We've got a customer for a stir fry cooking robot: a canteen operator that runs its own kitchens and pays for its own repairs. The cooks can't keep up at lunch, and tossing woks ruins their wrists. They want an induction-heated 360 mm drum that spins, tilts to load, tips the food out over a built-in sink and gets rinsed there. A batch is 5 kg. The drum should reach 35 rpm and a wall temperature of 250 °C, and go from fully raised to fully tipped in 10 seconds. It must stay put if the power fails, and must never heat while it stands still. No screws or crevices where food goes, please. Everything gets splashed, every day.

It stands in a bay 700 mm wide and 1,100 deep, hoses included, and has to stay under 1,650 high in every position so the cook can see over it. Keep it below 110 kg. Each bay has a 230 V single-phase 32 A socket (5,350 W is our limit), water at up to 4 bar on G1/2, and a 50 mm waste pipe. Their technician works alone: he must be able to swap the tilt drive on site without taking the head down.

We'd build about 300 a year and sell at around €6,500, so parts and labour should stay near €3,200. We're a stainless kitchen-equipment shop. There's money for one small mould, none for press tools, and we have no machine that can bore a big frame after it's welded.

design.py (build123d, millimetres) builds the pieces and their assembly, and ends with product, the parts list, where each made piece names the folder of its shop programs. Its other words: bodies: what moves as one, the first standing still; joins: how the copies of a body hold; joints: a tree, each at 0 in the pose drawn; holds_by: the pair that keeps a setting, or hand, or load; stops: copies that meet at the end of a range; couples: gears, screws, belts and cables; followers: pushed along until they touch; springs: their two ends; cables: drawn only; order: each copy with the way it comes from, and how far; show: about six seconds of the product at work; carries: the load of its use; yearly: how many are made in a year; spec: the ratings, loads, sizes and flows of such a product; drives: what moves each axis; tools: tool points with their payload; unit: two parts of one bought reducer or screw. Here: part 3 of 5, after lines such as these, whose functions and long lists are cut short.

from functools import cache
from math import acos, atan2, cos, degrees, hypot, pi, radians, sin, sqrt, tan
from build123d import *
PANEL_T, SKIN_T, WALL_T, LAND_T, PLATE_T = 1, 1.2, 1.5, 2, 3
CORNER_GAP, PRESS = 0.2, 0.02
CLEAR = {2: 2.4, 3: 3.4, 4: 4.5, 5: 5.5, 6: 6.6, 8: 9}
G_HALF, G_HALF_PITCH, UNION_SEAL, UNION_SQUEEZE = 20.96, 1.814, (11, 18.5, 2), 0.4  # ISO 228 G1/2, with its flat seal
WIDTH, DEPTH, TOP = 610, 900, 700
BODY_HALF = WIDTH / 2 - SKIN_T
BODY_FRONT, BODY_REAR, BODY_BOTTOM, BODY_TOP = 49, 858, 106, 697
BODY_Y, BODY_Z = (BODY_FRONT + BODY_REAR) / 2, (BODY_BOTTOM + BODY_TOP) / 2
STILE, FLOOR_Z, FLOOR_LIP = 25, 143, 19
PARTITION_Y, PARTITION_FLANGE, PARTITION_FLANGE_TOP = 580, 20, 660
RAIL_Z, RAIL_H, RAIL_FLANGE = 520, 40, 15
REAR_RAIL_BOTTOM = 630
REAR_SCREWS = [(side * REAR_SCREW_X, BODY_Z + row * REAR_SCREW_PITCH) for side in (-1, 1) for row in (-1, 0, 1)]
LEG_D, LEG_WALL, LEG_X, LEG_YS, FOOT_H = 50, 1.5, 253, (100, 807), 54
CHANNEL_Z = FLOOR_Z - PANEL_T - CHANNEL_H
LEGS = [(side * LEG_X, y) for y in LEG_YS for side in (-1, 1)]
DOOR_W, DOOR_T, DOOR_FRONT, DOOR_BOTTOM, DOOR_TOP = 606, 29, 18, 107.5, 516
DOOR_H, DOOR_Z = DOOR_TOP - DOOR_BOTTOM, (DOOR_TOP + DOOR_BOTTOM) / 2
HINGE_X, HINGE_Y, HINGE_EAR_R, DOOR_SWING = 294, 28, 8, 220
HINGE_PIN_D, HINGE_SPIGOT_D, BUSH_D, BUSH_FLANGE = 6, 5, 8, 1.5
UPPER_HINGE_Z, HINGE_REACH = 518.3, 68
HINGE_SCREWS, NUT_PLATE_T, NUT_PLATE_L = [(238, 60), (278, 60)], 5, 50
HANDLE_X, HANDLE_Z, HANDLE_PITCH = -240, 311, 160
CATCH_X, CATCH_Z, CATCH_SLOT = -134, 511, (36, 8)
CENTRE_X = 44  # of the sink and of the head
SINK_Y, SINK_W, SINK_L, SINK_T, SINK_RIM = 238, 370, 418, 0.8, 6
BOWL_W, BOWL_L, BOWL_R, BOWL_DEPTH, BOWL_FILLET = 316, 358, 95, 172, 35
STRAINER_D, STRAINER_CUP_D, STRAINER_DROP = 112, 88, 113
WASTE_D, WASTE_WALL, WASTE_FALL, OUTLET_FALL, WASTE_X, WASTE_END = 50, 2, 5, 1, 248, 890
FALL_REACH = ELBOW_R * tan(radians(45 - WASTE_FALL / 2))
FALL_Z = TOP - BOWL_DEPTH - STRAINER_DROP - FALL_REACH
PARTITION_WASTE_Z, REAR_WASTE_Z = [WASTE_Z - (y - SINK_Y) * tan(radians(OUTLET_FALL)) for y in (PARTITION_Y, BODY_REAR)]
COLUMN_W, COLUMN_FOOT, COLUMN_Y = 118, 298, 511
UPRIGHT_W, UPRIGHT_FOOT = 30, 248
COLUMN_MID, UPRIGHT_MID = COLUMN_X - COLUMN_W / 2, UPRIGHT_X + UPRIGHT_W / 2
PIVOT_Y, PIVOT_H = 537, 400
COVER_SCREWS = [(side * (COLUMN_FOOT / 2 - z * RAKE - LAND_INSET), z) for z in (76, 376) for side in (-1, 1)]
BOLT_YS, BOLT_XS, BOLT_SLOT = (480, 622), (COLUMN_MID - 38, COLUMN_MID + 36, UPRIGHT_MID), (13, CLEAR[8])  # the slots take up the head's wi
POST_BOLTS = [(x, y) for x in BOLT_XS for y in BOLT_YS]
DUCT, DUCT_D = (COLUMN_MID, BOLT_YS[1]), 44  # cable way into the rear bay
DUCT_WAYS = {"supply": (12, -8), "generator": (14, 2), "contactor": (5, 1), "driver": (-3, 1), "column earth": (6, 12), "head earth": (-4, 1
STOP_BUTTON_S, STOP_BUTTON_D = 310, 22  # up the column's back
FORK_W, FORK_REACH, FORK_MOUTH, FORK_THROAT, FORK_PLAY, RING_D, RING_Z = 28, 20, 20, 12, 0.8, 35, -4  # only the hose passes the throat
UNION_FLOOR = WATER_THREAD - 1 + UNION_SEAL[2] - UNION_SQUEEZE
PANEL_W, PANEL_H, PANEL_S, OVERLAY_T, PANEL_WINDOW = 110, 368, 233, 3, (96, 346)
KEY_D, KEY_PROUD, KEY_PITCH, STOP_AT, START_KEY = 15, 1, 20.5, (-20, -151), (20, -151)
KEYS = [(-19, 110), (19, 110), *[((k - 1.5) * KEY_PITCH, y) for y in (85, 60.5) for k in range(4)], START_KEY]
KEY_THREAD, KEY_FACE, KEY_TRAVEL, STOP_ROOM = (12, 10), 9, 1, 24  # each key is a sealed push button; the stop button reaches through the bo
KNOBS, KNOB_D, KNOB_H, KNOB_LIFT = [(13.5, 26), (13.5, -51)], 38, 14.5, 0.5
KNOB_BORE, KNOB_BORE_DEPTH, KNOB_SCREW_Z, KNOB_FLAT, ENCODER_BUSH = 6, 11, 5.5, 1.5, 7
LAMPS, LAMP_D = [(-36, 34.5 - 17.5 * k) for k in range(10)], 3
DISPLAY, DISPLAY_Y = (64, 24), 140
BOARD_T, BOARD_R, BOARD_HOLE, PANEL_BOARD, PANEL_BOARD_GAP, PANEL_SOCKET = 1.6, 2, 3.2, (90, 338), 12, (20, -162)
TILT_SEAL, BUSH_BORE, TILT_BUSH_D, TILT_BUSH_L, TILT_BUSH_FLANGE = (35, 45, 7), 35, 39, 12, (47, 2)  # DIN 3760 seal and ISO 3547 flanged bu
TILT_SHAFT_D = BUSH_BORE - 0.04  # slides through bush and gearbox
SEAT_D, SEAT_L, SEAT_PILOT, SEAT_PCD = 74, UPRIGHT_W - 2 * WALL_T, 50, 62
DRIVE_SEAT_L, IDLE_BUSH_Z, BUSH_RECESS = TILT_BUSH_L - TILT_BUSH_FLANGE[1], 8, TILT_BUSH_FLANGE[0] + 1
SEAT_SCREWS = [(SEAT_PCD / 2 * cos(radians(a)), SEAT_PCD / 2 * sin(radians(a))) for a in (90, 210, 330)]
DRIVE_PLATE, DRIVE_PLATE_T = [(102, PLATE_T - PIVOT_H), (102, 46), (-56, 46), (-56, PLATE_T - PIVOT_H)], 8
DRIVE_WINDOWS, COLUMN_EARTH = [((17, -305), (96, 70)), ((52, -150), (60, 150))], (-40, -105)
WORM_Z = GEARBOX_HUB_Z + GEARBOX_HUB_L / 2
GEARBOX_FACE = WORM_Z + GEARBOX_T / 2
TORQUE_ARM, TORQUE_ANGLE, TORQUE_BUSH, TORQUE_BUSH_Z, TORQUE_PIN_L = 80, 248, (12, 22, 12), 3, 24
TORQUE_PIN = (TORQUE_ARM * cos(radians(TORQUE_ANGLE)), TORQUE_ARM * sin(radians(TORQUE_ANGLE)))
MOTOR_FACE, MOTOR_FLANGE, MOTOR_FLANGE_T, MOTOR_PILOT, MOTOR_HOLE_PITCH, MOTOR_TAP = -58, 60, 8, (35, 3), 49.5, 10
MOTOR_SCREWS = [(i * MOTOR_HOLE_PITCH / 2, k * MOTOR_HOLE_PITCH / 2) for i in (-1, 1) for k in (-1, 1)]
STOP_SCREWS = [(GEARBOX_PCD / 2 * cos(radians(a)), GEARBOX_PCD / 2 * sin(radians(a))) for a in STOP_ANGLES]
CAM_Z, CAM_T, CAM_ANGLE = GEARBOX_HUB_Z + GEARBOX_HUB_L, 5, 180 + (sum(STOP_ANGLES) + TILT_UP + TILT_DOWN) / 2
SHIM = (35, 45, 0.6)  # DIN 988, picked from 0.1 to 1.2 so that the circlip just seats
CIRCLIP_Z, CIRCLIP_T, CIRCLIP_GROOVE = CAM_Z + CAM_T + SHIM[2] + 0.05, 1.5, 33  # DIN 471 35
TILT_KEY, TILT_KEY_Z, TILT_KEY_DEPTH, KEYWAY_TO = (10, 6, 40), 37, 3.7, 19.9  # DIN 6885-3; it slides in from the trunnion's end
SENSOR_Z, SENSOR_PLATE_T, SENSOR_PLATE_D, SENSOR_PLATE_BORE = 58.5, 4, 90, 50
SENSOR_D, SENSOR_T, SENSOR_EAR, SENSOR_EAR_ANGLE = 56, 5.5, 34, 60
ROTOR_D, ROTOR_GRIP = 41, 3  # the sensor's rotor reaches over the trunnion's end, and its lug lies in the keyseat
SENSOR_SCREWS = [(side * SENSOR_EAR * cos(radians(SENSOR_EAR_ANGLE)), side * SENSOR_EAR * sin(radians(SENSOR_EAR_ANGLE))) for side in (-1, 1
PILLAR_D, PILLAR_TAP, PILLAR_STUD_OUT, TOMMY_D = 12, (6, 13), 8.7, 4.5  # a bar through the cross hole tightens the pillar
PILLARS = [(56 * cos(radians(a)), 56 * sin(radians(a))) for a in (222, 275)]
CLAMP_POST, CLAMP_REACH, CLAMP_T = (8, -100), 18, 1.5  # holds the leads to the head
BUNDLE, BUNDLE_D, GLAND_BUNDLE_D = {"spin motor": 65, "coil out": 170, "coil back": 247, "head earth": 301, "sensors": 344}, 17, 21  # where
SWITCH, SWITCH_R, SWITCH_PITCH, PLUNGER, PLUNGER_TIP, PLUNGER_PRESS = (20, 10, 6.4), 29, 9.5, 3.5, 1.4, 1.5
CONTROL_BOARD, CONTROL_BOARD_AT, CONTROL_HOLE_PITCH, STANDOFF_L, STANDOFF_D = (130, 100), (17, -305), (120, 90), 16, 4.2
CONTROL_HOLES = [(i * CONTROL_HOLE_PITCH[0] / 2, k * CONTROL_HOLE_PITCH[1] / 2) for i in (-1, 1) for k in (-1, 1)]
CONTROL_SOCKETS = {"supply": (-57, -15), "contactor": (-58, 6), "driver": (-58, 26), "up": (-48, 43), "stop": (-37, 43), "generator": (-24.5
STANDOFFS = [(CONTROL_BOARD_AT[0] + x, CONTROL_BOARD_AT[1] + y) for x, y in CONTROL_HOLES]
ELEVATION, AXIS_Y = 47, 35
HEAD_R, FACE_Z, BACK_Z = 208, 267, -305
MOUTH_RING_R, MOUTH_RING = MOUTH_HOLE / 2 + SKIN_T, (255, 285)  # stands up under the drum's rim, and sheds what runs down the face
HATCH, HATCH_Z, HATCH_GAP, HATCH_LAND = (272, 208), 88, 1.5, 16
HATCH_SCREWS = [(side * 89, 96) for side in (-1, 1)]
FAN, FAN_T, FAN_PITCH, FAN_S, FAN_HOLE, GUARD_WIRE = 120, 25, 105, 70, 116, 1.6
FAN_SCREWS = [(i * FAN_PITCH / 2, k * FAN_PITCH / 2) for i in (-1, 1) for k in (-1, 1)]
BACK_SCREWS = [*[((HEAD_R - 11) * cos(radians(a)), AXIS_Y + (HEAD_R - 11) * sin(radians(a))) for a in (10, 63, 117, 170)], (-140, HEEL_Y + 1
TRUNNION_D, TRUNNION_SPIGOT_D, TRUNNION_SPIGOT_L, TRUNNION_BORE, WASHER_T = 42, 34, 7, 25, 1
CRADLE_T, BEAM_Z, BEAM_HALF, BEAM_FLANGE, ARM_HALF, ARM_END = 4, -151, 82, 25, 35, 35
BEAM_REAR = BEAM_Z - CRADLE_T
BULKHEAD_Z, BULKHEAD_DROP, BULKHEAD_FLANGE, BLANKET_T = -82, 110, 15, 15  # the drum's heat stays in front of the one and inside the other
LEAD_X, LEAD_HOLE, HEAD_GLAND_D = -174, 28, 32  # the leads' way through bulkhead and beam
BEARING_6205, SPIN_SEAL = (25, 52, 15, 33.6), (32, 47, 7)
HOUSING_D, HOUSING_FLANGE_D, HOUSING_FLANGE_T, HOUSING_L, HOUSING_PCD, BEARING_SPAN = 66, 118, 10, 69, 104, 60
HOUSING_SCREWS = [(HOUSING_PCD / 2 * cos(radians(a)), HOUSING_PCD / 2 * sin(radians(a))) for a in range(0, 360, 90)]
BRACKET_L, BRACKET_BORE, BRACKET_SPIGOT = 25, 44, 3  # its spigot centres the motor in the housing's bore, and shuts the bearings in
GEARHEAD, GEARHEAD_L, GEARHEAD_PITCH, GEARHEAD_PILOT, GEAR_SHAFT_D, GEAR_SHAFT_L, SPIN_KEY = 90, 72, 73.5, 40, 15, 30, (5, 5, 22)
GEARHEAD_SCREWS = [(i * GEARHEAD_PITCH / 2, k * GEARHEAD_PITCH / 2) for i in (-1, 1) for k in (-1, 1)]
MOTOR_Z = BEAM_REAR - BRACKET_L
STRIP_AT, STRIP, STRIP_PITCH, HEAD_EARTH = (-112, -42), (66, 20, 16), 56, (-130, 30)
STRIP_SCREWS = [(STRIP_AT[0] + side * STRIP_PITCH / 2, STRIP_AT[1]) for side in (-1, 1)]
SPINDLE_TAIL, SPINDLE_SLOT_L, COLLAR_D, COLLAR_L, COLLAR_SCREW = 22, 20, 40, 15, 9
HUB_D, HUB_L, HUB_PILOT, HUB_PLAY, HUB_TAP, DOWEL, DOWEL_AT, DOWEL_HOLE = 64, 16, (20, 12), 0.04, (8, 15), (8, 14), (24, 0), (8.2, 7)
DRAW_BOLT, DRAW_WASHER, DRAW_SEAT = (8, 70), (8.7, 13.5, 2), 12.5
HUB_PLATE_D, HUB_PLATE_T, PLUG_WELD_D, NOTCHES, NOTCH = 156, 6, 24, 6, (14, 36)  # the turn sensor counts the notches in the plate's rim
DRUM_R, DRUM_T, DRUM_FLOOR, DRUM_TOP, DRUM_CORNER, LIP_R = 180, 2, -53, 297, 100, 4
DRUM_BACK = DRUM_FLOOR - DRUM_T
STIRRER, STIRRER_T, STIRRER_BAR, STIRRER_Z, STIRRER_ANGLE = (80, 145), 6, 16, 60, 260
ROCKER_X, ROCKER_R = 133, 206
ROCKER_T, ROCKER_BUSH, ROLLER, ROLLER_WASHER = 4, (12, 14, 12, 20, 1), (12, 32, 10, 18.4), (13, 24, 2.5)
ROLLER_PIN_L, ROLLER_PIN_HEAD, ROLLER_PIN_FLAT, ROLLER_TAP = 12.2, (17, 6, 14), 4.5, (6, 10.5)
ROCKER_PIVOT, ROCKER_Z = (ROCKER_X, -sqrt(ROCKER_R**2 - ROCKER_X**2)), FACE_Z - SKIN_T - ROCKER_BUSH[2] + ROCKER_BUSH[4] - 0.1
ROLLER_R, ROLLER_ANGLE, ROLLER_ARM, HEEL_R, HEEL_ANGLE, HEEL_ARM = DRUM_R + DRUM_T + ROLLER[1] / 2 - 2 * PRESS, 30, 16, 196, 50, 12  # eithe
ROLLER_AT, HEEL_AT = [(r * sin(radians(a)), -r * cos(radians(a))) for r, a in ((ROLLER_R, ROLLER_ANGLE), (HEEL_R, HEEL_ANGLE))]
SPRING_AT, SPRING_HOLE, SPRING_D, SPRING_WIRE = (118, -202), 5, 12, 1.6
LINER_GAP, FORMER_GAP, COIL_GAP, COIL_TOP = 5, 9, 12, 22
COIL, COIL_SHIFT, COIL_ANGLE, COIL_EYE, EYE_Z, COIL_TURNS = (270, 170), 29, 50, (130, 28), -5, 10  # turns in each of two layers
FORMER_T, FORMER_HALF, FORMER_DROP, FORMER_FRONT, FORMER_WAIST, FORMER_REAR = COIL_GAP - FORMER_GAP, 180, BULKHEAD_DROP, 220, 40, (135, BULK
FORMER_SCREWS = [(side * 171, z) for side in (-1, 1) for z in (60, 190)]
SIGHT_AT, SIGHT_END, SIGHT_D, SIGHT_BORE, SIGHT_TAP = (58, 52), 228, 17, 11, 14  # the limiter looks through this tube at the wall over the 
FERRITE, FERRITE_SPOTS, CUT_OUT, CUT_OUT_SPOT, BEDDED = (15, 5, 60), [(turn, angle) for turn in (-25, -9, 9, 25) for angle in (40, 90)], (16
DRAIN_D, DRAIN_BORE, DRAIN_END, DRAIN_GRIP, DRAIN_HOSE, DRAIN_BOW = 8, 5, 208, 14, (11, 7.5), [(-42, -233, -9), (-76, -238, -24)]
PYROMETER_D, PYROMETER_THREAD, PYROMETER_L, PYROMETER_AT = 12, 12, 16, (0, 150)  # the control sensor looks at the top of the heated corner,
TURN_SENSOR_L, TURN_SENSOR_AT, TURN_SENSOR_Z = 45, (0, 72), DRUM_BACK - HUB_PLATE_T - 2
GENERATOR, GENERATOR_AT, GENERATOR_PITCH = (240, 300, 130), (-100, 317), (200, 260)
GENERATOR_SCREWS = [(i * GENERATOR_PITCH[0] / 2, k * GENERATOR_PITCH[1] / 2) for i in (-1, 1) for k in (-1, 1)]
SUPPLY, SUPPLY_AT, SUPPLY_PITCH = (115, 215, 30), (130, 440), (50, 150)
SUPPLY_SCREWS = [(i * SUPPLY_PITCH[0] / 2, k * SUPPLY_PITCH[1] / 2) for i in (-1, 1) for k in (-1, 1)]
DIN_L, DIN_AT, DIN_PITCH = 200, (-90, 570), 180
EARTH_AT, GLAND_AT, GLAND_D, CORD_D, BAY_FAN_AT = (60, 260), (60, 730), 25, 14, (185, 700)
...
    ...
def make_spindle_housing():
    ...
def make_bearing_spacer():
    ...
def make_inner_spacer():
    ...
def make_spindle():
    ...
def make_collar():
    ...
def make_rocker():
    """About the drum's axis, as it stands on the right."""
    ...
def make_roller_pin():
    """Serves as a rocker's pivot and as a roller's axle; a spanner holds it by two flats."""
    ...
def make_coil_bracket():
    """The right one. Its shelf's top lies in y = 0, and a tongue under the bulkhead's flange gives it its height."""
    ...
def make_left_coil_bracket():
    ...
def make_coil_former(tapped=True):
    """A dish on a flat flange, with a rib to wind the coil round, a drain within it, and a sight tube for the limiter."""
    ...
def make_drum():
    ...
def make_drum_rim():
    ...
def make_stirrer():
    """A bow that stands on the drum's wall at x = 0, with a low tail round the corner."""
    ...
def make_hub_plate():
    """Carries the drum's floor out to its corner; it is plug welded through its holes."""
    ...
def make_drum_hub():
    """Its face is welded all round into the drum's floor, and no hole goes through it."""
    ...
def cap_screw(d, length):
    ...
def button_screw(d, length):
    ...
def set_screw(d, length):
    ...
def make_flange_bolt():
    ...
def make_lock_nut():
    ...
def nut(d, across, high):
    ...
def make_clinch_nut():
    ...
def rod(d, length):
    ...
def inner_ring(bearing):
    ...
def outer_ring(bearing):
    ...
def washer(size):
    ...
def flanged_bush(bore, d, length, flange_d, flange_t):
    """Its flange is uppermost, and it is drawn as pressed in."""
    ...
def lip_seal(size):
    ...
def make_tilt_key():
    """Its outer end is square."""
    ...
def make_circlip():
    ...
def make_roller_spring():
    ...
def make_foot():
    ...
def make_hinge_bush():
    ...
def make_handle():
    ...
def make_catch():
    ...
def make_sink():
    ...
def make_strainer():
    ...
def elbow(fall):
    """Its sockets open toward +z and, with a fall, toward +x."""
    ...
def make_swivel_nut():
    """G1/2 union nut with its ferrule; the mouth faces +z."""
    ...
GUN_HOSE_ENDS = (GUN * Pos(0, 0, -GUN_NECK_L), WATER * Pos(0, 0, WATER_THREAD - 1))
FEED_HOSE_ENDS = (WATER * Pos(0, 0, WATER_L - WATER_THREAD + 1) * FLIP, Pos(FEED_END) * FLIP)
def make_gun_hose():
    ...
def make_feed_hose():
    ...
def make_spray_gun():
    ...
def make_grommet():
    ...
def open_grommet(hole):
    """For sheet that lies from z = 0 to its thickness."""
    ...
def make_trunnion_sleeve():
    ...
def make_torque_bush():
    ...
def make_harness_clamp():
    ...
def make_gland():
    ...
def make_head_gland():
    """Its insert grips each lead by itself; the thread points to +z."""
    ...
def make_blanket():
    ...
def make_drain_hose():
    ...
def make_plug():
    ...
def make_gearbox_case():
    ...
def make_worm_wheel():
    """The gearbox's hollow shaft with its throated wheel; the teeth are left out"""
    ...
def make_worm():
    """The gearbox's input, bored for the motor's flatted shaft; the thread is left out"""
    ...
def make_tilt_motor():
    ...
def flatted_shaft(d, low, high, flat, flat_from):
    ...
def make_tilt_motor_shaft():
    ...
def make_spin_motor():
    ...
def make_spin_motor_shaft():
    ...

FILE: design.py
def make_angle_sensor():
    with BuildPart() as sensor:
        Cylinder(SENSOR_D / 2, SENSOR_T, align=BOTTOM_UP)
        with BuildSketch():
            SlotCenterPoint((0, 0), SENSOR_SCREWS[1], 9)
        extrude(amount=3)
        with Locations(SENSOR_SCREWS):
            Hole(CLEAR[3] / 2)
        Hole(ROTOR_D / 2 + 0.05)
    return sensor.part


def make_sensor_rotor():
    with BuildPart() as rotor:
        revolve(half_section([(BUSH_BORE, -ROTOR_GRIP, 0.3), (ROTOR_D, -ROTOR_GRIP), (ROTOR_D, SENSOR_T), (BUSH_BORE, SENSOR_T)]), Axis.Z)
        with Locations((BUSH_BORE / 2 - TILT_KEY_DEPTH + 0.5, 0, -ROTOR_GRIP)):
            Box(TILT_KEY_DEPTH, TILT_KEY[0] - 0.04, ROTOR_GRIP, align=(Align.MIN, Align.CENTER, Align.MIN))
    return rotor.part


def make_limit_switch():
    """The face with the plunger lies in y = 0."""
    with BuildPart() as switch:
        Box(*SWITCH, align=(Align.CENTER, Align.MIN, Align.CENTER))
        with Locations((0, SWITCH[1] - 3)), GridLocations(SWITCH_PITCH, 0, 2, 1):
            Hole(CLEAR[2] / 2)
        Box(3.1, 2 * (PLUNGER + 1), 3.1, mode=Mode.SUBTRACT)
    return switch.part


def make_plunger():
    with BuildPart() as plunger:
        extrude(outline([(-1.5, 1.5), (-1.5, -PLUNGER, PLUNGER_TIP), (1.5, -PLUNGER, PLUNGER_TIP), (1.5, 1.5)]), 1.5, both=True)
    return plunger.part


def make_encoder():
    with BuildPart() as encoder:
        Box(12, 12, 6.5, align=BOTTOM_UP)
        Cylinder(ENCODER_BUSH / 2, PANEL_BOARD_GAP + 2, align=BOTTOM_UP)
        with Locations((0, 0, 2)):
            Cylinder(KNOB_BORE / 2 + 0.03, PANEL_BOARD_GAP, align=BOTTOM_UP, mode=Mode.SUBTRACT)
    return encoder.part


def make_encoder_shaft():
    return flatted_shaft(KNOB_BORE - 0.02, 2, PANEL_BOARD_GAP + OVERLAY_T + KNOB_LIFT + KNOB_BORE_DEPTH - 1.5, KNOB_FLAT, PANEL_BOARD_GAP + OVERLAY_T + 1)


def make_light_pipe():
    return turned([(0, -8), (LAMP_D - 0.1, -8, 0.3), (LAMP_D - 0.1, OVERLAY_T), (4.5, OVERLAY_T), (3.5, OVERLAY_T + 0.6), (0, OVERLAY_T + 0.6)])


def make_stop_switch():
    return turned([(0, -40), (20, -40), (20, -14), (STOP_BUTTON_D, -14), (STOP_BUTTON_D, 0), (29, 0), (29, 8, 1), (14.1, 8), (14.1, -4), (0, -4)])


def make_stop_button():
    return turned([(0, 0), (14, 0), (14, 14), (40, 14, 1), (40, 21), (28, 26), (0, 27)])


def key_switch(length):
    """A gold bezel on the overlay, which lies under z = 0, with the threaded body behind it."""
    d, threaded = KEY_THREAD
    return turned([(0, -length), (d - 1.5, -length), (d - 1.5, -threaded), (d, -threaded, 0.5), (d, 0), (KEY_D, 0), (KEY_D, KEY_PROUD, 0.4), (KEY_FACE + 0.1, KEY_PROUD), (KEY_FACE + 0.1, -6), (0, -6)])


def make_key():
    return turned([(0, KEY_TRAVEL - 6), (KEY_FACE, KEY_TRAVEL - 6), (KEY_FACE, KEY_PROUD), (0, KEY_PROUD)])


def make_breaker():
    """Its back lies in z = 0; a hinged window covers lever and test button."""
    width, height, depth = BREAKER
    with BuildPart() as breaker:
        with BuildSketch():
            RectangleRounded(width, height, 6)
        extrude(amount=depth - 12)
        Box(width - 20, height / 2, depth, align=BOTTOM_UP)
        with Locations(BREAKER_SCREWS):
            Cylinder(4 / 2, 8, align=BOTTOM_UP, mode=Mode.SUBTRACT)
        with Locations(BREAKER_WAYS):
            Cylinder(BREAKER_HOLE / 2 + 3, 12, align=BOTTOM_UP, mode=Mode.SUBTRACT)
    return breaker.part


def make_fan():
    with BuildPart() as fan:
        with BuildSketch():
            RectangleRounded(FAN, FAN, 6)
            Circle(FAN_HOLE / 2, mode=Mode.SUBTRACT)
            with Locations(FAN_SCREWS):
                Circle(CLEAR[4] / 2, mode=Mode.SUBTRACT)
        extrude(amount=-FAN_T)
        Cylinder(21, FAN_T, align=TOP_DOWN)
        with Locations((0, 0, 2 - FAN_T)):
            Box(FAN - 2, 4, 2, align=TOP_DOWN)
        with Locations((0, 0, 1 - FAN_T / 2)), PolarLocations(37, 7):
            Box(36, 24, 1.5, rotation=(35, 0, 0))
    return fan.part


def make_fan_guard():
    lift = 3
    with BuildPart() as guard:
        with BuildSketch(Plane.XY.offset(lift)):
            for r in range(14, 60, 7):
                add(Face(Wire.make_circle(r + GUARD_WIRE / 2), [Wire.make_circle(r - GUARD_WIRE / 2)]))
            for x, y in FAN_SCREWS[:2]:
                SlotCenterPoint((0, 0), (x, y), 2 * GUARD_WIRE)
        extrude(amount=-GUARD_WIRE)
        with Locations(FAN_SCREWS):
            Cylinder(4.5, lift, align=BOTTOM_UP)
            Hole(CLEAR[4] / 2)
    return guard.part


def make_pyrometer():
    return turned([(0, -PYROMETER_L), (14, -PYROMETER_L, 1), (14, 0), (PYROMETER_D, 0), (PYROMETER_D, PYROMETER_THREAD, 0.6), (0, PYROMETER_THREAD)])


def make_turn_sensor():
    """Its sensing face lies in z = 0."""
    return turned([(0, -TURN_SENSOR_L), (PYROMETER_D, -TURN_SENSOR_L, 0.6), (PYROMETER_D, 0, 0.6), (0, 0)])

def make_coil():
    """Turns of litz wire, with a groove between each two; ferrites and cut-out are bedded on its back."""
    pitch = (COIL[1] - COIL_EYE[1]) / 2 / COIL_TURNS
    with BuildPart() as grooves:
        with BuildSketch(COIL_FACE):
            for turn in range(1, COIL_TURNS):
                SlotOverall(*[size - 2 * turn * pitch + 1.2 for size in COIL])
                SlotOverall(*[size - 2 * turn * pitch - 1.2 for size in COIL], mode=Mode.SUBTRACT)
        extrude(amount=DRUM_R)
        add(round_drum((COIL_GAP + COIL_TOP) / 2, FORMER_FRONT), mode=Mode.SUBTRACT)
    with BuildPart() as coil:
        with BuildSketch(COIL_FACE):
            SlotOverall(*COIL)
        extrude(amount=DRUM_R)
        add(saddle(COIL_GAP, COIL_TOP, FORMER_DROP), mode=Mode.INTERSECT)
        with BuildSketch(Plane.XZ):
            with Locations((0, EYE_Z)):
                SlotOverall(*COIL_EYE)
        extrude(amount=DRAIN_END, mode=Mode.SUBTRACT)
        add(grooves.part, mode=Mode.SUBTRACT)
        with Locations(SIGHT):
            Cylinder(SIGHT_D / 2 + 1.5, 60, align=BOTTOM_UP, mode=Mode.SUBTRACT)  # the turns part round the sight tube
        with Locations(FERRITE_SEATS):
            add(make_ferrite(), mode=Mode.SUBTRACT)
        with Locations(CUT_OUT_SEAT):
            add(make_cut_out(), mode=Mode.SUBTRACT)
    return coil.part


def make_cut_out():
    with BuildPart() as cut_out:
        Cylinder(CUT_OUT[0] / 2, CUT_OUT[1], rotation=(90, 0, 0), align=BOTTOM_UP)
    return cut_out.part


def make_liner():
    with BuildPart() as liner:
        add(saddle(LINER_GAP, FORMER_GAP, FORMER_DROP + 4))
        with Locations(Pos(0, 0, EYE_Z) * Rot(90, 0, 0)):
            Hole(DRAIN_D / 2)
        with Locations(SIGHT):
            Hole(SIGHT_BORE / 2 + 1.5)
    return liner.part


def make_ferrite():
    with BuildPart() as bar:
        Box(*FERRITE, align=(Align.CENTER, Align.MAX, Align.CENTER))
    return bar.part


def make_generator():
    width, height, depth = GENERATOR
    with BuildPart() as generator:
        Box(*GENERATOR, align=TOP_DOWN)
        fillet(generator.edges().filter_by(Axis.Y), 3)
        with Locations(GENERATOR_SCREWS):
            Hole(5 / 2, 12)
        with Locations((0, -height / 4, -depth)), GridLocations(width / 2, 0, 2, 1):
            add(tube(104, 32, 4), mode=Mode.SUBTRACT)  # air inlets
        with Locations((0, height / 3, -depth)), GridLocations(14, 0, 15, 1):
            Box(7, 60, 8, mode=Mode.SUBTRACT)  # air outlets
        with Locations((0, height / 2, 25 - depth)):
            Box(width - 40, 16, 20, align=(Align.CENTER, Align.MIN, Align.CENTER))  # terminals
    return generator.part


def make_supply():
    with BuildPart() as supply:
        Box(*SUPPLY, align=TOP_DOWN)
        with Locations(SUPPLY_SCREWS):
            Hole(4 / 2, 7)
        with Locations((0, -50, -SUPPLY[2])):
            add(tube(58, 18, 2), mode=Mode.SUBTRACT)
        with Locations((0, SUPPLY[1] / 2, -SUPPLY[2])):
            Box(SUPPLY[0] - 20, 28, 24, mode=Mode.SUBTRACT)  # terminals
    return supply.part


def make_din_rail():
    """EN 60715 top hat, 35 x 7.5."""
    half = [(17.5, -7.5), (17.5, -6.5), (13.5, -6.5), (13.5, 0)]
    inside = [(12.5, -1), (12.5, -7.5)]
    with BuildPart() as rail:
        extrude(Plane.YZ * outline([*half, *[(-y, z) for y, z in half[::-1]], *[(-y, z) for y, z in inside[::-1]], *inside]), DIN_L / 2, both=True)
        with GridLocations(DIN_PITCH, 0, 2, 1):
            Hole(CLEAR[4] / 2)
    return rail.part


def rail_module(width, height, depth):
    """A device that clips over the rail's lips."""
    half = [(17, -6.5), (17, -6), (18, -4), (height / 2, -4), (height / 2, -0.7 * depth), (height / 4, -0.7 * depth), (height / 4, -depth)]
    claw = [(17.5, -6.5), (17.5, -7.5)]
    with BuildPart() as module:
        extrude(Plane.YZ * outline([*half, *[(-y, z) for y, z in half[::-1]], *[(-y, z) for y, z in claw], *claw[::-1]]), width / 2, both=True)
    return module.part


def make_terminal_strip():
    with BuildPart() as strip:
        Box(*STRIP[:2], 5, align=TOP_DOWN)
        Box(STRIP_PITCH - 8, *STRIP[1:], align=TOP_DOWN)
        with GridLocations(STRIP_PITCH, 0, 2, 1):
            Hole(CLEAR[3] / 2)
    return strip.part


if __name__ == "__main__":
    TO_REAR, TO_FRONT = Rot(-90, 0, 0), Rot(90, 0, 0)
    SIDES = [Location(Plane((side * BODY_HALF, BODY_Y, BODY_Z), (0, 1, 0), (-side, 0, 0))) for side in (-1, 1)]
    DOOR = Pos(0, DOOR_FRONT, DOOR_Z) * TO_REAR
    UNDER_SINK = Pos(CENTRE_X, SINK_Y, TOP - BOWL_DEPTH)
    COLUMN_SIDE = COLUMN * Plane.YZ.offset(-COLUMN_W).location
    BOARD_FACE = PANEL * Pos(0, 0, -PANEL_BOARD_GAP)
    KNOB_SEATS, KEY_SEATS = [PANEL * Pos(x, y, OVERLAY_T + KNOB_LIFT) for x, y in KNOBS], [PANEL * Pos(x, y, OVERLAY_T) for x, y in KEYS]
    TILT_MOTOR = WORM_AXIS * Pos(0, 0, MOTOR_FACE)
    CONTROL = DRIVE * Pos(*CONTROL_BOARD_AT, STANDOFF_L - DRIVE_PLATE_T)
    SENSOR = DRIVE * Pos(0, 0, SENSOR_Z + SENSOR_PLATE_T)
    BEAM, BEAM_BACK, SPIN_MOTOR = DRUM * Pos(0, 0, BEAM_Z), DRUM * Pos(0, 0, BEAM_REAR), DRUM * Pos(0, 0, MOTOR_Z)
    COLLAR_SEAT = BEAM * Pos(0, 0, BRACKET_SPIGOT) * Rot(0, 180, 0)
    COIL_BRACKETS, BULKHEAD = DRUM * Pos(0, -FORMER_DROP), DRUM * Pos(0, 0, BULKHEAD_Z)
    FAN_SEATS, EARTHS = ((HEAD * FAN_FACE, SKIN_T), (BAY_FAN, PANEL_T)), (BEAM_BACK * Pos(HEAD_EARTH) * FLIP, DRIVE * Pos(COLUMN_EARTH))
    PIVOT_SEATS, ROLLER_SEATS = [[DRUM * Pos(side * x, y, ROCKER_Z) for side in (-1, 1)] for x, y in (ROCKER_PIVOT, ROLLER_AT)]
    ROLLER_BACK = Pos(0, 0, -ROLLER_WASHER[2] - ROLLER[2])

    side_panel, leg_channel, stiffener, leg, foot, fascia_end = make_side_panel(), make_leg_channel(), make_stiffener(), make_leg(), make_foot(), make_fascia_end()
    hinge_pin, hinge_bush, swivel_nut = make_hinge_pin(), make_hinge_bush(), make_swivel_nut()
    key_body, key, key_nut, sensor_nut, fuse_holder = key_switch(OVERLAY_T + PANEL_BOARD_GAP), make_key(), nut(KEY_THREAD[0], 14, 2), nut(PYROMETER_D, 18, 6), rail_module(17.5, 82, 66)
    knob, encoder, encoder_shaft, light_pipe = make_knob(), make_encoder(), make_encoder_shaft(), make_light_pipe()
    tilt_seal, tilt_bush, thrust_washer = lip_seal((TILT_SHAFT_D, *TILT_SEAL[1:])), flanged_bush(BUSH_BORE, TILT_BUSH_D, TILT_BUSH_L, *TILT_BUSH_FLANGE), make_thrust_washer()
    pillar, limit_switch, plunger, pyrometer = make_pillar(), make_limit_switch(), make_plunger(), make_pyrometer()
    ferrite, rocker, roller_pin, rocker_bush, roller_washer = make_ferrite(), make_rocker(), make_roller_pin(), flanged_bush(*ROCKER_BUSH), washer(ROLLER_WASHER)
    fan, fan_guard, lock_nut, clinch_nut, flange_bolt, partition_grommet = make_fan(), make_fan_guard(), make_lock_nut(), make_clinch_nut(), make_flange_bolt(), open_grommet(BREAKER_HOLE)
    union_seal = tube(UNION_SEAL[1], (UNION_SEAL[1] - UNION_SEAL[0]) / 2, UNION_SEAL[2])
    standoff, stud = tube(STANDOFF_D, (STANDOFF_D - 3) / 2, STANDOFF_L), turned([(0, -16), (6, -16, 0.6), (6, 0, 0.6), (0, 0)])
    stop_switch, stop_button, stop_nut = make_stop_switch(), make_stop_button(), nut(STOP_BUTTON_D, 27, 4)

    assembly = Compound(children=[
        Pos(0, 0, FLOOR_Z) * make_floor(),  # Floor-1
        Pos(0, 0, BODY_BOTTOM + PANEL_T) * make_nut_plate(),  # Nut plate-1
        *[Pos(0, y, CHANNEL_Z) * leg_channel for y in LEG_YS],  # Leg channel
        *[Pos(x, y, FOOT_H) * leg for x, y in LEGS],  # Leg
        *[Pos(x, y) * foot for x, y in LEGS],  # Foot
        *[place * side_panel for place in SIDES],  # Side panel
        *[Pos(x, BODY_REAR - PANEL_T, z) * TO_FRONT * clinch_nut for x, z in REAR_SCREWS],  # Rear nut
        BAY * make_partition(),  # Partition-1
        *[BAY * Pos(*DIN_AT, PANEL_T) * Pos(side * DIN_PITCH / 2, 0) * clinch_nut for side in (-1, 1)],  # Rail nut
        BAY * Pos(*EARTH_AT, PANEL_T) * FLIP * rod(5, 16),  # Earth stud-1
        Pos(0, BODY_FRONT + PANEL_T, RAIL_Z) * TO_REAR * make_front_rail(),  # Front rail-1
        Pos(0, BODY_REAR - PANEL_T, (TOP - SKIN_T + REAR_RAIL_BOTTOM) / 2) * TO_FRONT * make_rear_rail(),  # Rear rail-1
        Pos(0, 0, 0) * make_fascia(),  # Fascia-1
        *[Plane.YZ.offset(x) * fascia_end for x in (CORNER_GAP - BODY_HALF, BODY_HALF - CORNER_GAP - PANEL_T)],  # Fascia end
        Pos(0, 0, TOP) * make_worktop(),  # Worktop-1
        *[Pos(0, y, TOP - SKIN_T) * FLIP * stiffener for y in BOLT_YS],  # Stiffener
        Plane((0, BODY_REAR, 0), (-1, 0, 0), (0, 1, 0)) * make_rear_cover(),  # Rear cover-1
        Plane((WASTE_X, BODY_REAR, REAR_WASTE_Z), (-1, 0, 0), (0, 1, 0)) * make_cover_filler(),  # Cover filler-1
        *[Pos(x, BODY_REAR + PANEL_T, z) * TO_REAR * button_screw(4, 6) for x, z in REAR_SCREWS],  # Rear screw

        Pos(HINGE_X, HINGE_Y, UPPER_HINGE_Z) * make_upper_hinge(),  # Upper hinge-1
        Pos(HINGE_X, HINGE_Y, BODY_BOTTOM - PLATE_T) * make_lower_hinge(),  # Lower hinge-1
        *[place * hinge_pin for place in (Pos(HINGE_X, HINGE_Y, UPPER_HINGE_Z) * FLIP, Pos(HINGE_X, HINGE_Y, BODY_BOTTOM))],  # Hinge pin
        *[Pos(x, y, BODY_BOTTOM - PLATE_T) * FLIP * button_screw(5, 10) for x, y in HINGE_SCREWS],  # Hinge screw
        DOOR * make_door_pan(),  # Door pan-1
        DOOR * Pos(0, 0, DOOR_T - PANEL_T) * make_door_liner(),  # Door liner-1
        *[place * hinge_bush for place in (Pos(HINGE_X, HINGE_Y, DOOR_TOP + BUSH_FLANGE) * FLIP, Pos(HINGE_X, HINGE_Y, DOOR_BOTTOM - BUSH_FLANGE))],  # Hinge bush
        Pos(HANDLE_X, DOOR_FRONT, HANDLE_Z) * TO_FRONT * make_handle(),  # Handle-1
        *[Pos(HANDLE_X, DOOR_FRONT + PANEL_T, HANDLE_Z + side * HANDLE_PITCH / 2) * TO_REAR * button_screw(4, 8) for side in (-1, 1)],  # Handle screw
        Pos(CATCH_X, BODY_FRONT + PANEL_T, CATCH_Z) * TO_REAR * make_catch(),  # Door catch-1

        Pos(CENTRE_X, SINK_Y, TOP) * make_sink(),  # Sink-1
        UNDER_SINK * make_strainer(),  # Strainer-1
        UNDER_SINK * Pos(0, 0, -SINK_T) * FLIP * nut(STRAINER_CUP_D, 102, 10),  # Strainer nut-1
        Pos(CENTRE_X, SINK_Y, FALL_Z) * elbow(WASTE_FALL),  # Sink elbow-1
        CROSS_PIPE * Pos(0, 0, FALL_REACH) * make_cross_pipe(),  # Cross pipe-1
        OUTLET * elbow(0),  # Outlet elbow-1
        OUTLET_PIPE * make_outlet_pipe(),  # Outlet pipe-1

        BAY * Pos(GENERATOR_AT) * make_generator(),  # Induction generator-1
        *[BAY * Pos(*GENERATOR_AT, PANEL_T) * Pos(spot) * button_screw(5, 10) for spot in GENERATOR_SCREWS],  # Generator screw
        BAY * Pos(SUPPLY_AT) * make_supply(),  # Power supply-1
        *[BAY * Pos(*SUPPLY_AT, PANEL_T) * Pos(spot) * button_screw(4, 6) for spot in SUPPLY_SCREWS],  # Supply screw
        BAY * Pos(DIN_AT) * make_din_rail(),  # DIN rail-1
        *[BAY * Pos(*DIN_AT, -1) * Pos(side * DIN_PITCH / 2, 0) * FLIP * button_screw(4, 6) for side in (-1, 1)],  # Rail screw
        BAY * Pos(TERMINALS_X, DIN_AT[1]) * rail_module(32, 46, 47),  # Mains terminals-1
        BAY * Pos(DRIVER_X, DIN_AT[1]) * rail_module(36, 82, 110),  # Spin driver-1
        *[BAY * Pos(BREAKER_AT) * Pos(spot) * partition_grommet for spot in BREAKER_WAYS],  # Partition grommet
        BAY * Pos(*BREAKER_AT, PANEL_T) * make_breaker(),  # Circuit breaker-1
        *[BAY * Pos(BREAKER_AT) * Pos(spot) * FLIP * button_screw(4, 8) for spot in BREAKER_SCREWS],  # Breaker screw
        BAY * Pos(CONTACTOR_X, DIN_AT[1]) * rail_module(45, 82, 85),  # Contactor-1
        BAY * Pos(SUPPLY_FUSE_X, DIN_AT[1]) * fuse_holder,  # Supply fuse-1
        BAY * Pos(FAN_FUSE_X, DIN_AT[1]) * fuse_holder,  # Fan fuse-1
        BAY * Pos(EARTH_AT) * FLIP * tube(10, 2.35, 0.6),  # Earth washer-1
        BAY * Pos(*EARTH_AT, -0.6) * FLIP * nut(5, 8, 4.7),  # Earth nut-1
        Pos(*GLAND_AT, FLOOR_Z - PANEL_T) * FLIP * make_gland(),  # Cord gland-1
        Pos(*GLAND_AT, FLOOR_Z) * nut(GLAND_D, 30, 5),  # Gland nut-1
        Pos(PLUG_AT) * Rot(0, -90, 0) * make_plug(),  # Mains plug-1

        COLUMN * make_column_band(),  # Column band-1
        COLUMN * COLUMN_BACK * make_column_back(),  # Column back-1
        COLUMN * Plane.YZ.offset(-WALL_T).location * make_column_wall(),  # Column wall-1
        Pos(COLUMN_MID, COLUMN_Y, TOP) * make_column_base(),  # Column base-1
        DRIVE * make_drive_plate(),  # Drive plate-1
        COLUMN_SIDE * make_column_frame(),  # Column frame-1
        COLUMN_SIDE * Pos(0, 0, PLATE_T) * make_column_land(),  # Column land-1
        *[COLUMN_SIDE * Pos(*spot, PLATE_T + LAND_T) * clinch_nut for spot in COVER_SCREWS],  # Column cover nut
        COLUMN_SIDE * Pos(0, 0, PLATE_T) * make_cover_gasket(),  # Cover gasket-1
        COLUMN_SIDE * make_column_cover(),  # Column cover-1
        *[COLUMN_SIDE * Pos(spot) * FLIP * button_screw(4, 8) for spot in COVER_SCREWS],  # Column cover screw
        *[Pos(x, y, TOP + PLATE_T) * nut(8, 14, 6.5) for x, y in POST_BOLTS],  # Weld nut
        *[Pos(x, y, TOP - SKIN_T - WALL_T) * FLIP * flange_bolt for x, y in POST_BOLTS],  # Post bolt
        Pos(*DUCT, TOP + PLATE_T) * make_grommet(),  # Grommet-1
        *[place * stop_switch for place in (STOP_BUTTON, FRONT_STOP)],  # Stop switch
        *[place * stop_button for place in (STOP_BUTTON, FRONT_STOP)],  # Stop button
        *[place * Pos(0, 0, -t) * FLIP * stop_nut for place, t in ((STOP_BUTTON, WALL_T), (FRONT_STOP, OVERLAY_T))],  # Stop switch nut

        UPRIGHT * make_upright_band(),  # Upright band-1
        UPRIGHT * UPRIGHT_BACK * make_upright_back(),  # Upright back-1
        UPRIGHT * Plane.YZ.location * make_upright_inner_wall(),  # Upright inner wall-1
        UPRIGHT * Plane.YZ.offset(UPRIGHT_W - WALL_T).location * make_upright_outer_wall(),  # Upright outer wall-1
        Pos(UPRIGHT_MID, PIVOT_Y, TOP) * make_upright_base(),  # Upright base-1
        IDLE * Pos(0, 0, SEAT_L + WALL_T) * make_round_cover(),  # Round cover-1
        *[IDLE * Pos(*spot, SEAT_L + 2 * WALL_T) * button_screw(5, 12) for spot in SEAT_SCREWS],  # Round cover screw
        *[IDLE * Pos(*spot, -WALL_T) * FLIP * button_screw(5, 10) for spot in SEAT_SCREWS],  # Idle seat screw
        WATER * make_water_pipe(),  # Water pipe-1
        GUN * make_gun_holder(),  # Gun holder-1
        GUN * Pos(0, 0, RING_Z) * make_gun_ring(),  # Gun ring-1
        GUN * make_spray_gun(),  # Spray gun-1
        *[place * swivel_nut for place in GUN_HOSE_ENDS + FEED_HOSE_ENDS],  # Swivel nut
        *[place * Pos(0, 0, -UNION_FLOOR) * union_seal for place in (*GUN_HOSE_ENDS, FEED_HOSE_ENDS[0])],  # Union seal
        Pos(0, 0, 0) * make_gun_hose(),  # Gun hose-1
        Pos(0, 0, 0) * make_feed_hose(),  # Feed hose-1

        PANEL * make_panel_overlay(),  # Panel overlay-1
        PANEL * Pos(0, DISPLAY_Y) * make_display_lens(),  # Display lens-1
        *[place * key_body for place in KEY_SEATS],  # Key switch
        *[place * key for place in KEY_SEATS],  # Key
        *[PANEL * Pos(spot) * FLIP * key_nut for spot in KEYS],  # Key nut
        *[PANEL * Pos(spot) * light_pipe for spot in LAMPS],  # Light pipe
        BOARD_FACE * Pos(0, 0, -BOARD_T) * make_panel_board(),  # Panel board-1
        *[BOARD_FACE * Pos(spot) * encoder for spot in KNOBS],  # Encoder
        *[BOARD_FACE * Pos(spot) * Rot(0, 0, -90) * encoder_shaft for spot in KNOBS],  # Encoder shaft
        *[place * knob for place in KNOB_SEATS],  # Knob
        *[place * Pos(0, -KNOB_FLAT - 16, KNOB_SCREW_Z) * TO_FRONT * set_screw(4, 16) for place in KNOB_SEATS],  # Knob screw
        *[DRIVE * Pos(*spot, -DRIVE_PLATE_T) * standoff for spot in STANDOFFS],  # Standoff
        CONTROL * make_control_board(),  # Control board-1
        *[CONTROL * Pos(*spot, BOARD_T) * button_screw(3, 8) for spot in CONTROL_HOLES],  # Board screw

        DRIVE * make_drive_seat(),  # Drive seat-1
        IDLE * make_bearing_seat(),  # Bearing seat-1
        *[place * Pos(0, 0, z - TILT_SEAL[2]) * tilt_seal for place, z in ((DRIVE, 0), (IDLE, IDLE_BUSH_Z))],  # Trunnion seal
        *[place * Pos(0, 0, z) * tilt_bush for place, z in ((DRIVE, 0), (IDLE, IDLE_BUSH_Z))],  # Tilt bush
        *[DRIVE * Pos(*spot, -DRIVE_PLATE_T - WALL_T) * FLIP * button_screw(5, 16) for spot in SEAT_SCREWS],  # Drive seat screw
        DRIVE * Pos(*TORQUE_PIN, -DRIVE_PLATE_T) * rod(TORQUE_BUSH[0], TORQUE_PIN_L),  # Torque pin-1
        DRIVE * Pos(*TORQUE_PIN, TORQUE_BUSH_Z) * make_torque_bush(),  # Torque bush-1
        DRIVE * make_gearbox_case(),  # Gearbox case-1

        KEYED * Pos(0, 0, WORM_Z) * make_worm_wheel(),  # Worm wheel-1
        WORM_AXIS * make_worm(),  # Worm-1
        *[DRIVE * Pos(*spot, GEARBOX_FACE) * cap_screw(8, 10) for spot in STOP_SCREWS],  # Stop screw
        KEYED * Pos(BUSH_BORE / 2 - TILT_KEY_DEPTH, 0, TILT_KEY_Z) * make_tilt_key(),  # Wheel key-1
        KEYED * Pos(0, 0, CAM_Z) * make_limit_cam(),  # Limit cam-1
        KEYED * Pos(0, 0, CAM_Z + CAM_T) * washer(SHIM),  # Shim-1
        KEYED * Pos(0, 0, CIRCLIP_Z) * make_circlip(),  # Circlip-1
        TILT_MOTOR * make_tilt_motor(),  # Tilt motor-1
        TILT_MOTOR * make_tilt_motor_shaft(),  # Tilt motor shaft-1
        *[TILT_MOTOR * Pos(*spot, -MOTOR_FLANGE_T) * FLIP * cap_screw(5, 16) for spot in MOTOR_SCREWS],  # Tilt motor screw
        *[DRIVE * Pos(*spot, PILLAR_STUD_OUT) * stud for spot in (*PILLARS, CLAMP_POST)],  # Pillar stud
        *[DRIVE * Pos(spot) * pillar for spot in (*PILLARS, CLAMP_POST)],  # Pillar
        DRIVE * Pos(0, 0, SENSOR_Z) * make_sensor_plate(),  # Sensor plate-1
        *[SENSOR * Pos(spot) * button_screw(6, 12) for spot in PILLARS],  # Pillar screw
        DRIVE * Pos(*CLAMP_POST, SENSOR_Z) * make_harness_clamp(),  # Harness clamp-1
        DRIVE * Pos(*CLAMP_POST, SENSOR_Z + CLAMP_T) * button_screw(6, 10),  # Clamp screw-1
        *[DRIVE * place * limit_switch for place in SWITCH_SEATS],  # Limit switch
        *[DRIVE * place * plunger for place in SWITCH_SEATS],  # Switch plunger
        *[DRIVE * Pos(*spot, SENSOR_Z - SWITCH[2]) * FLIP * cap_screw(2, 10) for spot in SWITCH_SCREWS],  # Switch screw
        SENSOR * make_angle_sensor(),  # Angle sensor-1
        SENSOR * Rot(0, 0, CAM_ANGLE) * make_sensor_rotor(),  # Angle sensor rotor-1
        *[SENSOR * Pos(*spot, 3) * button_screw(3, 6) for spot in SENSOR_SCREWS],  # Sensor screw

        HEAD * make_head_shell(),  # Head shell-1
        HEAD * make_head_front(),  # Head front-1
        HEAD * make_cradle(),  # Cradle-1
        DRUM * Pos(0, 0, MOUTH_RING[0]) * make_mouth_ring(),  # Mouth ring-1
        BULKHEAD * make_bulkhead(),  # Bulkhead-1
        DRUM * make_blanket(),  # Heat blanket-1
        HEAD * make_lead_guard(),  # Lead guard-1
        HEAD * Pos(LEAD_X, 0, BULKHEAD_Z) * open_grommet(LEAD_HOLE),  # Bulkhead grommet-1
        HEAD * Pos(LEAD_X, 0, BEAM_REAR) * make_head_gland(),  # Head gland-1
        HEAD * Pos(LEAD_X, 0, BEAM_Z) * Rot(0, 0, 30) * nut(HEAD_GLAND_D, 36, 5),  # Head gland nut-1
        KEYED * Pos(0, 0, -DRIVE_SEAT_Z) * make_drive_trunnion(),  # Drive trunnion-1
        DRIVE * Pos(0, 0, -DRIVE_SEAT_Z) * make_trunnion_sleeve(),  # Trunnion sleeve-1
        IDLE * Pos(0, 0, -IDLE_SEAT_Z) * make_idle_trunnion(),  # Idle trunnion-1
        *[place * Pos(0, 0, TRUNNION_SHOULDER - seat_z) * thrust_washer for place, seat_z in ((DRIVE, DRIVE_SEAT_Z), (IDLE, IDLE_SEAT_Z))],  # Thrust washer
        HEAD * HATCH_FACE * Pos(0, 0, -SKIN_T) * make_hatch_land(),  # Hatch land-1
        *[HEAD * HATCH_FACE * Pos(*spot, -SKIN_T - LAND_T) * FLIP * clinch_nut for spot in HATCH_SCREWS],  # Chin nut
        HEAD * HATCH_FACE * make_chin_cover(),  # Chin cover-1
        HEAD * HATCH_FACE * Pos(0, HATCH_LAND + LAND_T + CORNER_GAP - HATCH[1] / 2, -SKIN_T) * make_chin_hook(),  # Chin hook-1
        *[HEAD * HATCH_FACE * Pos(spot) * button_screw(4, 6) for spot in HATCH_SCREWS],  # Chin screw
        HEAD * Pos(0, 0, BACK_Z + SKIN_T) * make_back_land(),  # Back land-1
        *[HEAD * Pos(*spot, BACK_Z + SKIN_T + LAND_T) * clinch_nut for spot in BACK_SCREWS],  # Back nut
        HEAD * Pos(0, 0, BACK_Z + SKIN_T) * Rot(0, 180, 0) * make_back_cover(),  # Back cover-1
        *[HEAD * Pos(*spot, BACK_Z) * FLIP * button_screw(4, 6) for spot in BACK_SCREWS],  # Back screw
        *[face * Pos(0, 0, -t) * fan for face, t in FAN_SEATS],  # Fan
        *[face * fan_guard for face, _ in FAN_SEATS],  # Fan guard
        *[face * Pos(*spot, 3) * button_screw(4, 35) for face, _ in FAN_SEATS for spot in FAN_SCREWS],  # Fan screw
        *[face * Pos(*spot, -t - FAN_T) * FLIP * lock_nut for face, t in FAN_SEATS for spot in FAN_SCREWS],  # Fan nut
        COIL_BRACKETS * make_left_coil_bracket(),  # Left coil bracket-1
        COIL_BRACKETS * make_coil_bracket(),  # Coil bracket-1
        *[COIL_BRACKETS * Pos(x, -WALL_T, z) * TO_FRONT * clinch_nut for x, z in FORMER_SCREWS],  # Coil nut
        DRUM * make_coil_former(),  # Coil former-1
        DRUM * make_coil(),  # Induction coil-1
        DRUM * make_liner(),  # Heat liner-1
        *[DRUM * place * ferrite for place in FERRITE_SEATS],  # Ferrite bar
        DRUM * CUT_OUT_SEAT * make_cut_out(),  # Thermal cut-out-1
        *[COIL_BRACKETS * Pos(x, FORMER_T, z) * TO_REAR * button_screw(4, 8) for x, z in FORMER_SCREWS],  # Coil screw
        DRUM * make_drain_hose(),  # Drain hose-1
        BULKHEAD * Pos(PYROMETER_AT) * pyrometer,  # Infrared sensor-1
        DRUM * SIGHT * pyrometer,  # Heat limiter-1
        DRUM * Pos(*TURN_SENSOR_AT, TURN_SENSOR_Z) * make_turn_sensor(),  # Turn sensor-1
        *[BULKHEAD * place * sensor_nut for place in (Pos(*PYROMETER_AT, PANEL_T), Pos(*TURN_SENSOR_AT, PANEL_T), Pos(TURN_SENSOR_AT) * FLIP)],  # Sensor nut
        BEAM_BACK * Pos(STRIP_AT) * make_terminal_strip(),  # Terminal strip-1
        *[BEAM_BACK * Pos(*spot, -5) * FLIP * button_screw(3, 10) for spot in STRIP_SCREWS],  # Strip screw
        *[place * tube(8, 1.85, 0.5) for place in EARTHS],  # Earth screw washer
        *[place * Pos(0, 0, 0.5) * cap_screw(4, 8) for place in EARTHS],  # Earth screw

        BEAM * make_spindle_housing(),  # Spindle housing-1
        *[SPIN_MOTOR * Pos(spot) * FLIP * cap_screw(6, 40) for spot in HOUSING_SCREWS],  # Housing screw
        BEAM * Pos(0, 0, HOUSING_L - 1) * FLIP * lip_seal(SPIN_SEAL),  # Spindle seal-1
        *[BEAM * Pos(0, 0, z) * outer_ring(BEARING_6205) for z in (BEARING_SPAN - BEARING_6205[2], BRACKET_SPIGOT)],  # Spindle bearing outer
        *[BEAM * Pos(0, 0, z) * inner_ring(BEARING_6205) for z in (BEARING_SPAN - BEARING_6205[2], BRACKET_SPIGOT)],  # Spindle bearing inner
        BEAM * Pos(0, 0, BRACKET_SPIGOT + BEARING_6205[2]) * make_bearing_spacer(),  # Bearing spacer-1
        BEAM * Pos(0, 0, BRACKET_SPIGOT + BEARING_6205[2]) * make_inner_spacer(),  # Inner spacer-1
        BEAM * make_spindle(),  # Spindle-1
        BEAM * Pos(*DOWEL_AT, FLANGE[0]) * rod(*DOWEL),  # Hub dowel-1
        COLLAR_SEAT * make_collar(),  # Collar-1
        COLLAR_SEAT * Pos(BEARING_6205[0] / 2 + 8, 0, COLLAR_SCREW) * Rot(0, 90, 0) * set_screw(6, 8),  # Collar screw-1
        SPIN_MOTOR * make_motor_bracket(),  # Motor bracket-1
        SPIN_MOTOR * make_spin_motor(),  # Spin motor-1
        SPIN_MOTOR * make_spin_motor_shaft(),  # Spin motor shaft-1
        *[SPIN_MOTOR * Pos(*spot, -GEARHEAD_L) * FLIP * cap_screw(6, 90) for spot in GEARHEAD_SCREWS],  # Spin motor screw
        *[DRUM * Pos(0, 0, ROCKER_Z + ROCKER_T / 2) * Rot(0, turn, 0) * rocker for turn in (180, 0)],  # Rocker
        *[place * Pos(0, 0, ROCKER_BUSH[2] - ROCKER_BUSH[4]) * FLIP * rocker_bush for place in PIVOT_SEATS],  # Rocker bush
        *[place * roller_pin for place in (*[seat * Pos(0, 0, FACE_Z - SKIN_T - ROLLER_PIN_L - ROCKER_Z) for seat in PIVOT_SEATS], *[seat * ROLLER_BACK for seat in ROLLER_SEATS])],  # Roller pin
        *[place * ROLLER_BACK * outer_ring(ROLLER) for place in ROLLER_SEATS],  # Roller
        *[place * ROLLER_BACK * inner_ring(ROLLER) for place in ROLLER_SEATS],  # Roller inner
        *[place * Pos(0, 0, -ROLLER_WASHER[2]) * roller_washer for place in ROLLER_SEATS],  # Roller washer
        *[place * Pos(0, 0, z) * button_screw(6, 10) for seats, z in ((PIVOT_SEATS, FACE_Z - ROCKER_Z), (ROLLER_SEATS, ROCKER_T)) for place in seats],  # Roller screw
        DRUM * Pos(0, SPRING_AT[1], ROCKER_Z + ROCKER_T / 2) * make_roller_spring(),  # Roller spring-1
        DRUM * make_drum(),  # Drum-1
        DRUM * make_drum_rim(),  # Drum rim-1
        DRUM * Rot(0, 0, STIRRER_ANGLE) * Pos(sqrt(DRUM_R**2 - (STIRRER_T / 2) ** 2), 0, STIRRER_Z) * TO_FRONT * make_stirrer(),  # Stirrer-1
        DRUM * Pos(0, 0, DRUM_BACK) * make_drum_hub(),  # Drum hub-1
        DRUM * Pos(0, 0, DRUM_BACK - HUB_PLATE_T) * make_hub_plate(),  # Hub plate-1
        BEAM * Pos(0, 0, DRAW_SEAT) * FLIP * washer(DRAW_WASHER),  # Draw washer-1
        BEAM * Pos(0, 0, DRAW_SEAT - DRAW_WASHER[2]) * FLIP * cap_screw(*DRAW_BOLT),  # Draw bolt-1
    ])


def copies(name, *numbers):
    """Names of a piece's copies: those given, or all of one count."""
    return [f"{name}-{k}" for k in (numbers if len(numbers) > 1 else range(1, numbers[0] + 1))]


def spot(place, x=0, y=0, z=0):
    return [round(v, 3) for v in (place * Pos(x, y, z)).position]


def way(place, x, y, z):
    return [round(v, 6) for v in (place * Pos(x, y, z)).position - place.position]


def made(name, material="stainless steel 304", finish="stainless steel", **more):
    return {name: {"folder": name.lower().replace(" ", "_"), "material": material, "finish": finish, **more}}


def bought(name, what, finish="stainless steel", material=None, grams=None, **more):
    return {name: {"bought": what, "finish": finish, **({"material": material} if material else {}), **({"grams": grams} if grams else {}), **more}}


def standard(what, *names):
    return {name: {"bought": what, "finish": "stainless steel"} for name in names}


def thread(male, d, pitch, start, end, at=(0, 0)):
    return {"male": male, "d": d, "pitch": pitch, "from": [*at, start], "to": [*at, end]}


def put(names, direction=None, travel=30, **more):
    step = {"put": [names] if isinstance(names, str) else names, **more}
    return {**step, "from": direction, "travel": travel} if direction else step


def group(name, *steps):
    return {"group": name, "steps": list(steps)}


def joined(how, first, *others):
    return [[first, other, how] for other in others]


def hinge(name, on, moves, place, **more):
    return {"name": name, "type": "hinge", "on": on, "moves": moves, "at": spot(place), "axis": way(place, 0, 0, 1), **more}


def into(point):
    """The same end of a cable, for one that arrives there."""
    return point[0], point[1], [-v for v in point[2]]


def cable(d, finish, *points):
    return {"d": d, "finish": finish, "through": [list(point) for point in points]}


def mains_pair(*points):
    """Line and neutral side by side; each point is x, y, z, the heading, and the way from the line to the neutral."""
    return [cable(MAINS_CORE, finish, *[fixed(*(Vector(x, y, z) + Vector(across) * side * (MAINS_CORE / 2 + 0.5)), heading) for x, y, z, heading, across in points])
            for side, finish in ((-1, "#6b3a1e rubber"), (1, "#2050a0 rubber"))]


def fixed(x, y, z, direction):
    return "frame", [x, y, z], direction


def in_column(x, y, z, direction):
    return "frame", spot(DRIVE, x, y, z), direction


def in_head(x, y, z, direction):
    return "head", spot(HEAD, x, y, z), way(HEAD, *direction)


def at_socket(name, shift=0):
    x, y = CONTROL_SOCKETS[name]
    return in_column(CONTROL_BOARD_AT[0] + x + shift, CONTROL_BOARD_AT[1] + y, STANDOFF_L - DRIVE_PLATE_T + BOARD_T, LEFT)


def in_switch(k, x):
    return "frame", spot(DRIVE * SWITCH_SEATS[k], x, SWITCH[1]), way(DRIVE * SWITCH_SEATS[k], 0, -1, 0)


def through_duct(lead):
    """Up from the rear bay through the lead's own hole in the grommet."""
    x, y = DUCT_WAYS[lead]
    return [fixed(DUCT[0] + x, DUCT[1] + y, z, UP) for z in (TOP - 35, TOP + 15)]


def through_trunnion(lead):
    """Through the harness clamp, round a slack bow, through the trunnion's sleeve, and behind the guard to the gland in the beam."""
    (y, z), (gland_y, gland_x) = in_bundle(lead, BUNDLE_D), in_bundle(lead, GLAND_BUNDLE_D)
    _, behind, above = (HEAD * Pos(0, y, z)).position - HEAD.position
    end, root = -HEAD_R - TRUNNION_END - 2 * SENSOR_T, TRUNNION_SPIGOT_L - HEAD_R
    held = spot(DRIVE, CLAMP_POST[0] - CLAMP_REACH - behind, CLAMP_POST[1], SENSOR_Z + CLAMP_T + BUNDLE_D / 2 + above)
    return [*[fixed(*held[:2], held[2] + side * PILLAR_D / 2, UP) for side in (-1, 1)], fixed(CENTRE_X + end - BOW_R - above, PIVOT_Y + behind, TOP + PIVOT_H - BOW_R, UP), in_head(end, y, z, RIGHT), in_head(root, y, z - 2, RIGHT), in_head(root + BOW_R + z, y, -2 - BOW_R, (0, 0, -1)),
            in_head(LEAD_X + z, y, BULKHEAD_Z, (0, 0, -1)), *[in_head(LEAD_X + gland_x, gland_y, BEAM_REAR + level, (0, 0, -1)) for level in (12, -28)]]


def on_strip(x, direction=(0, 0, -1)):
    return in_head(STRIP_AT[0] + x, AXIS_Y + STRIP_AT[1], BEAM_REAR - STRIP[2], direction)


def on_rocker(side, x, y):
    return spot(DRUM, side * x, y, ROCKER_Z + ROCKER_T / 2)


def swing(end, width):
    """Degrees that a rocker turns until the end of an arm meets the mouth ring."""
    arm = hypot(end[0] - ROCKER_PIVOT[0], end[1] - ROCKER_PIVOT[1])
    angles = [acos((ROCKER_R**2 + arm**2 - r**2) / (2 * ROCKER_R * arm)) for r in (hypot(*end), MOUTH_RING_R + width / 2)]
    return round(degrees(angles[0] - angles[1]), 2)


UP, DOWN, LEFT, RIGHT, FRONT, REAR = [0, 0, 1], [0, 0, -1], [-1, 0, 0], [1, 0, 0], [0, -1, 0], [0, 1, 0]
MOUTH, BACK, CROWN, CHIN = way(HEAD, 0, 0, 1), way(HEAD, 0, 0, -1), way(HEAD, 0, 1, 0), way(HEAD, 0, -1, 0)
OUT_OF_PANEL, INTO_PANEL = way(PANEL, 0, 0, 1), way(PANEL, 0, 0, -1)
OFF_SLOPE = way(HEAD * FAN_FACE, 0, 0, 1)
BOW_R, ROCKERS, ROCKER_RANGE = 22, (("left", -1), ("right", 1)), [-swing(ROLLER_AT, ROLLER_ARM), swing(HEEL_AT, HEEL_ARM)]
KEY_JOINTS = [*[f"key {k}" for k in range(1, len(KEYS))], "start key"]
BREAKER_IN, BREAKER_OUT = [(BREAKER_AT[0], PARTITION_Y - 12, BREAKER_AT[1] + z) for _, z in BREAKER_WAYS]
BAY_Y, RAIL_TOP, RAIL_FOOT = PARTITION_Y + PANEL_T + 25, DIN_AT[1] + 41, DIN_AT[1] - 41
GENERATOR_Y, GENERATOR_TOP = PARTITION_Y + PANEL_T + GENERATOR[2] - 25, GENERATOR_AT[1] + GENERATOR[1] / 2 + 16
SUPPLY_Y, SUPPLY_TOP = PARTITION_Y + PANEL_T + 24, SUPPLY_AT[1] + SUPPLY[1] / 2 - 14
STEEL, ENAMEL, GOLD = "stainless steel 304", "black paint", "#c9a063 anodised aluminium"
TILT_MOTOR_NAME = "DC planetary gear motor 24 V 60 W 3000 rpm, 35:1"
SPIN_MOTOR_NAME = "brushless planetary gear motor 24 V 120 W 3000 rpm, 75:1, with Hall sensors"
SWITCH_NAME, ENCODER_NAME = "sealed micro switch 24 V 3 A, long-travel plunger: trips at 1.5 mm of 3", "rotary encoder EC11, 20 detents"
STOP_NAME, SENSOR_NAME = "latching emergency stop button 22 mm IP66, normally closed, 24 V 3 A", "hollow-shaft potentiometer 10k, bore 35 with a drive lug"
KEY_NAME = "flat push button 12 mm IP67, normally open, 24 V 2 A, with board pins"
ROLLER_NAME = "stainless ball bearing 6201-2Z C4, 12x32x10, greased for 250 C"
SPINDLE_BEARING_NAME = "stainless ball bearing 6205-2Z C4, 25x52x15, heat-stabilised and greased for 200 C"
GEARBOX_NAME = "self-locking worm gearbox 45:1, centres 50, 70 N m, sealed and grease filled, with hollow shaft 35 and torque arm"

product = {
    "name": "Stir fry cooking robot",
    "yearly": 300,
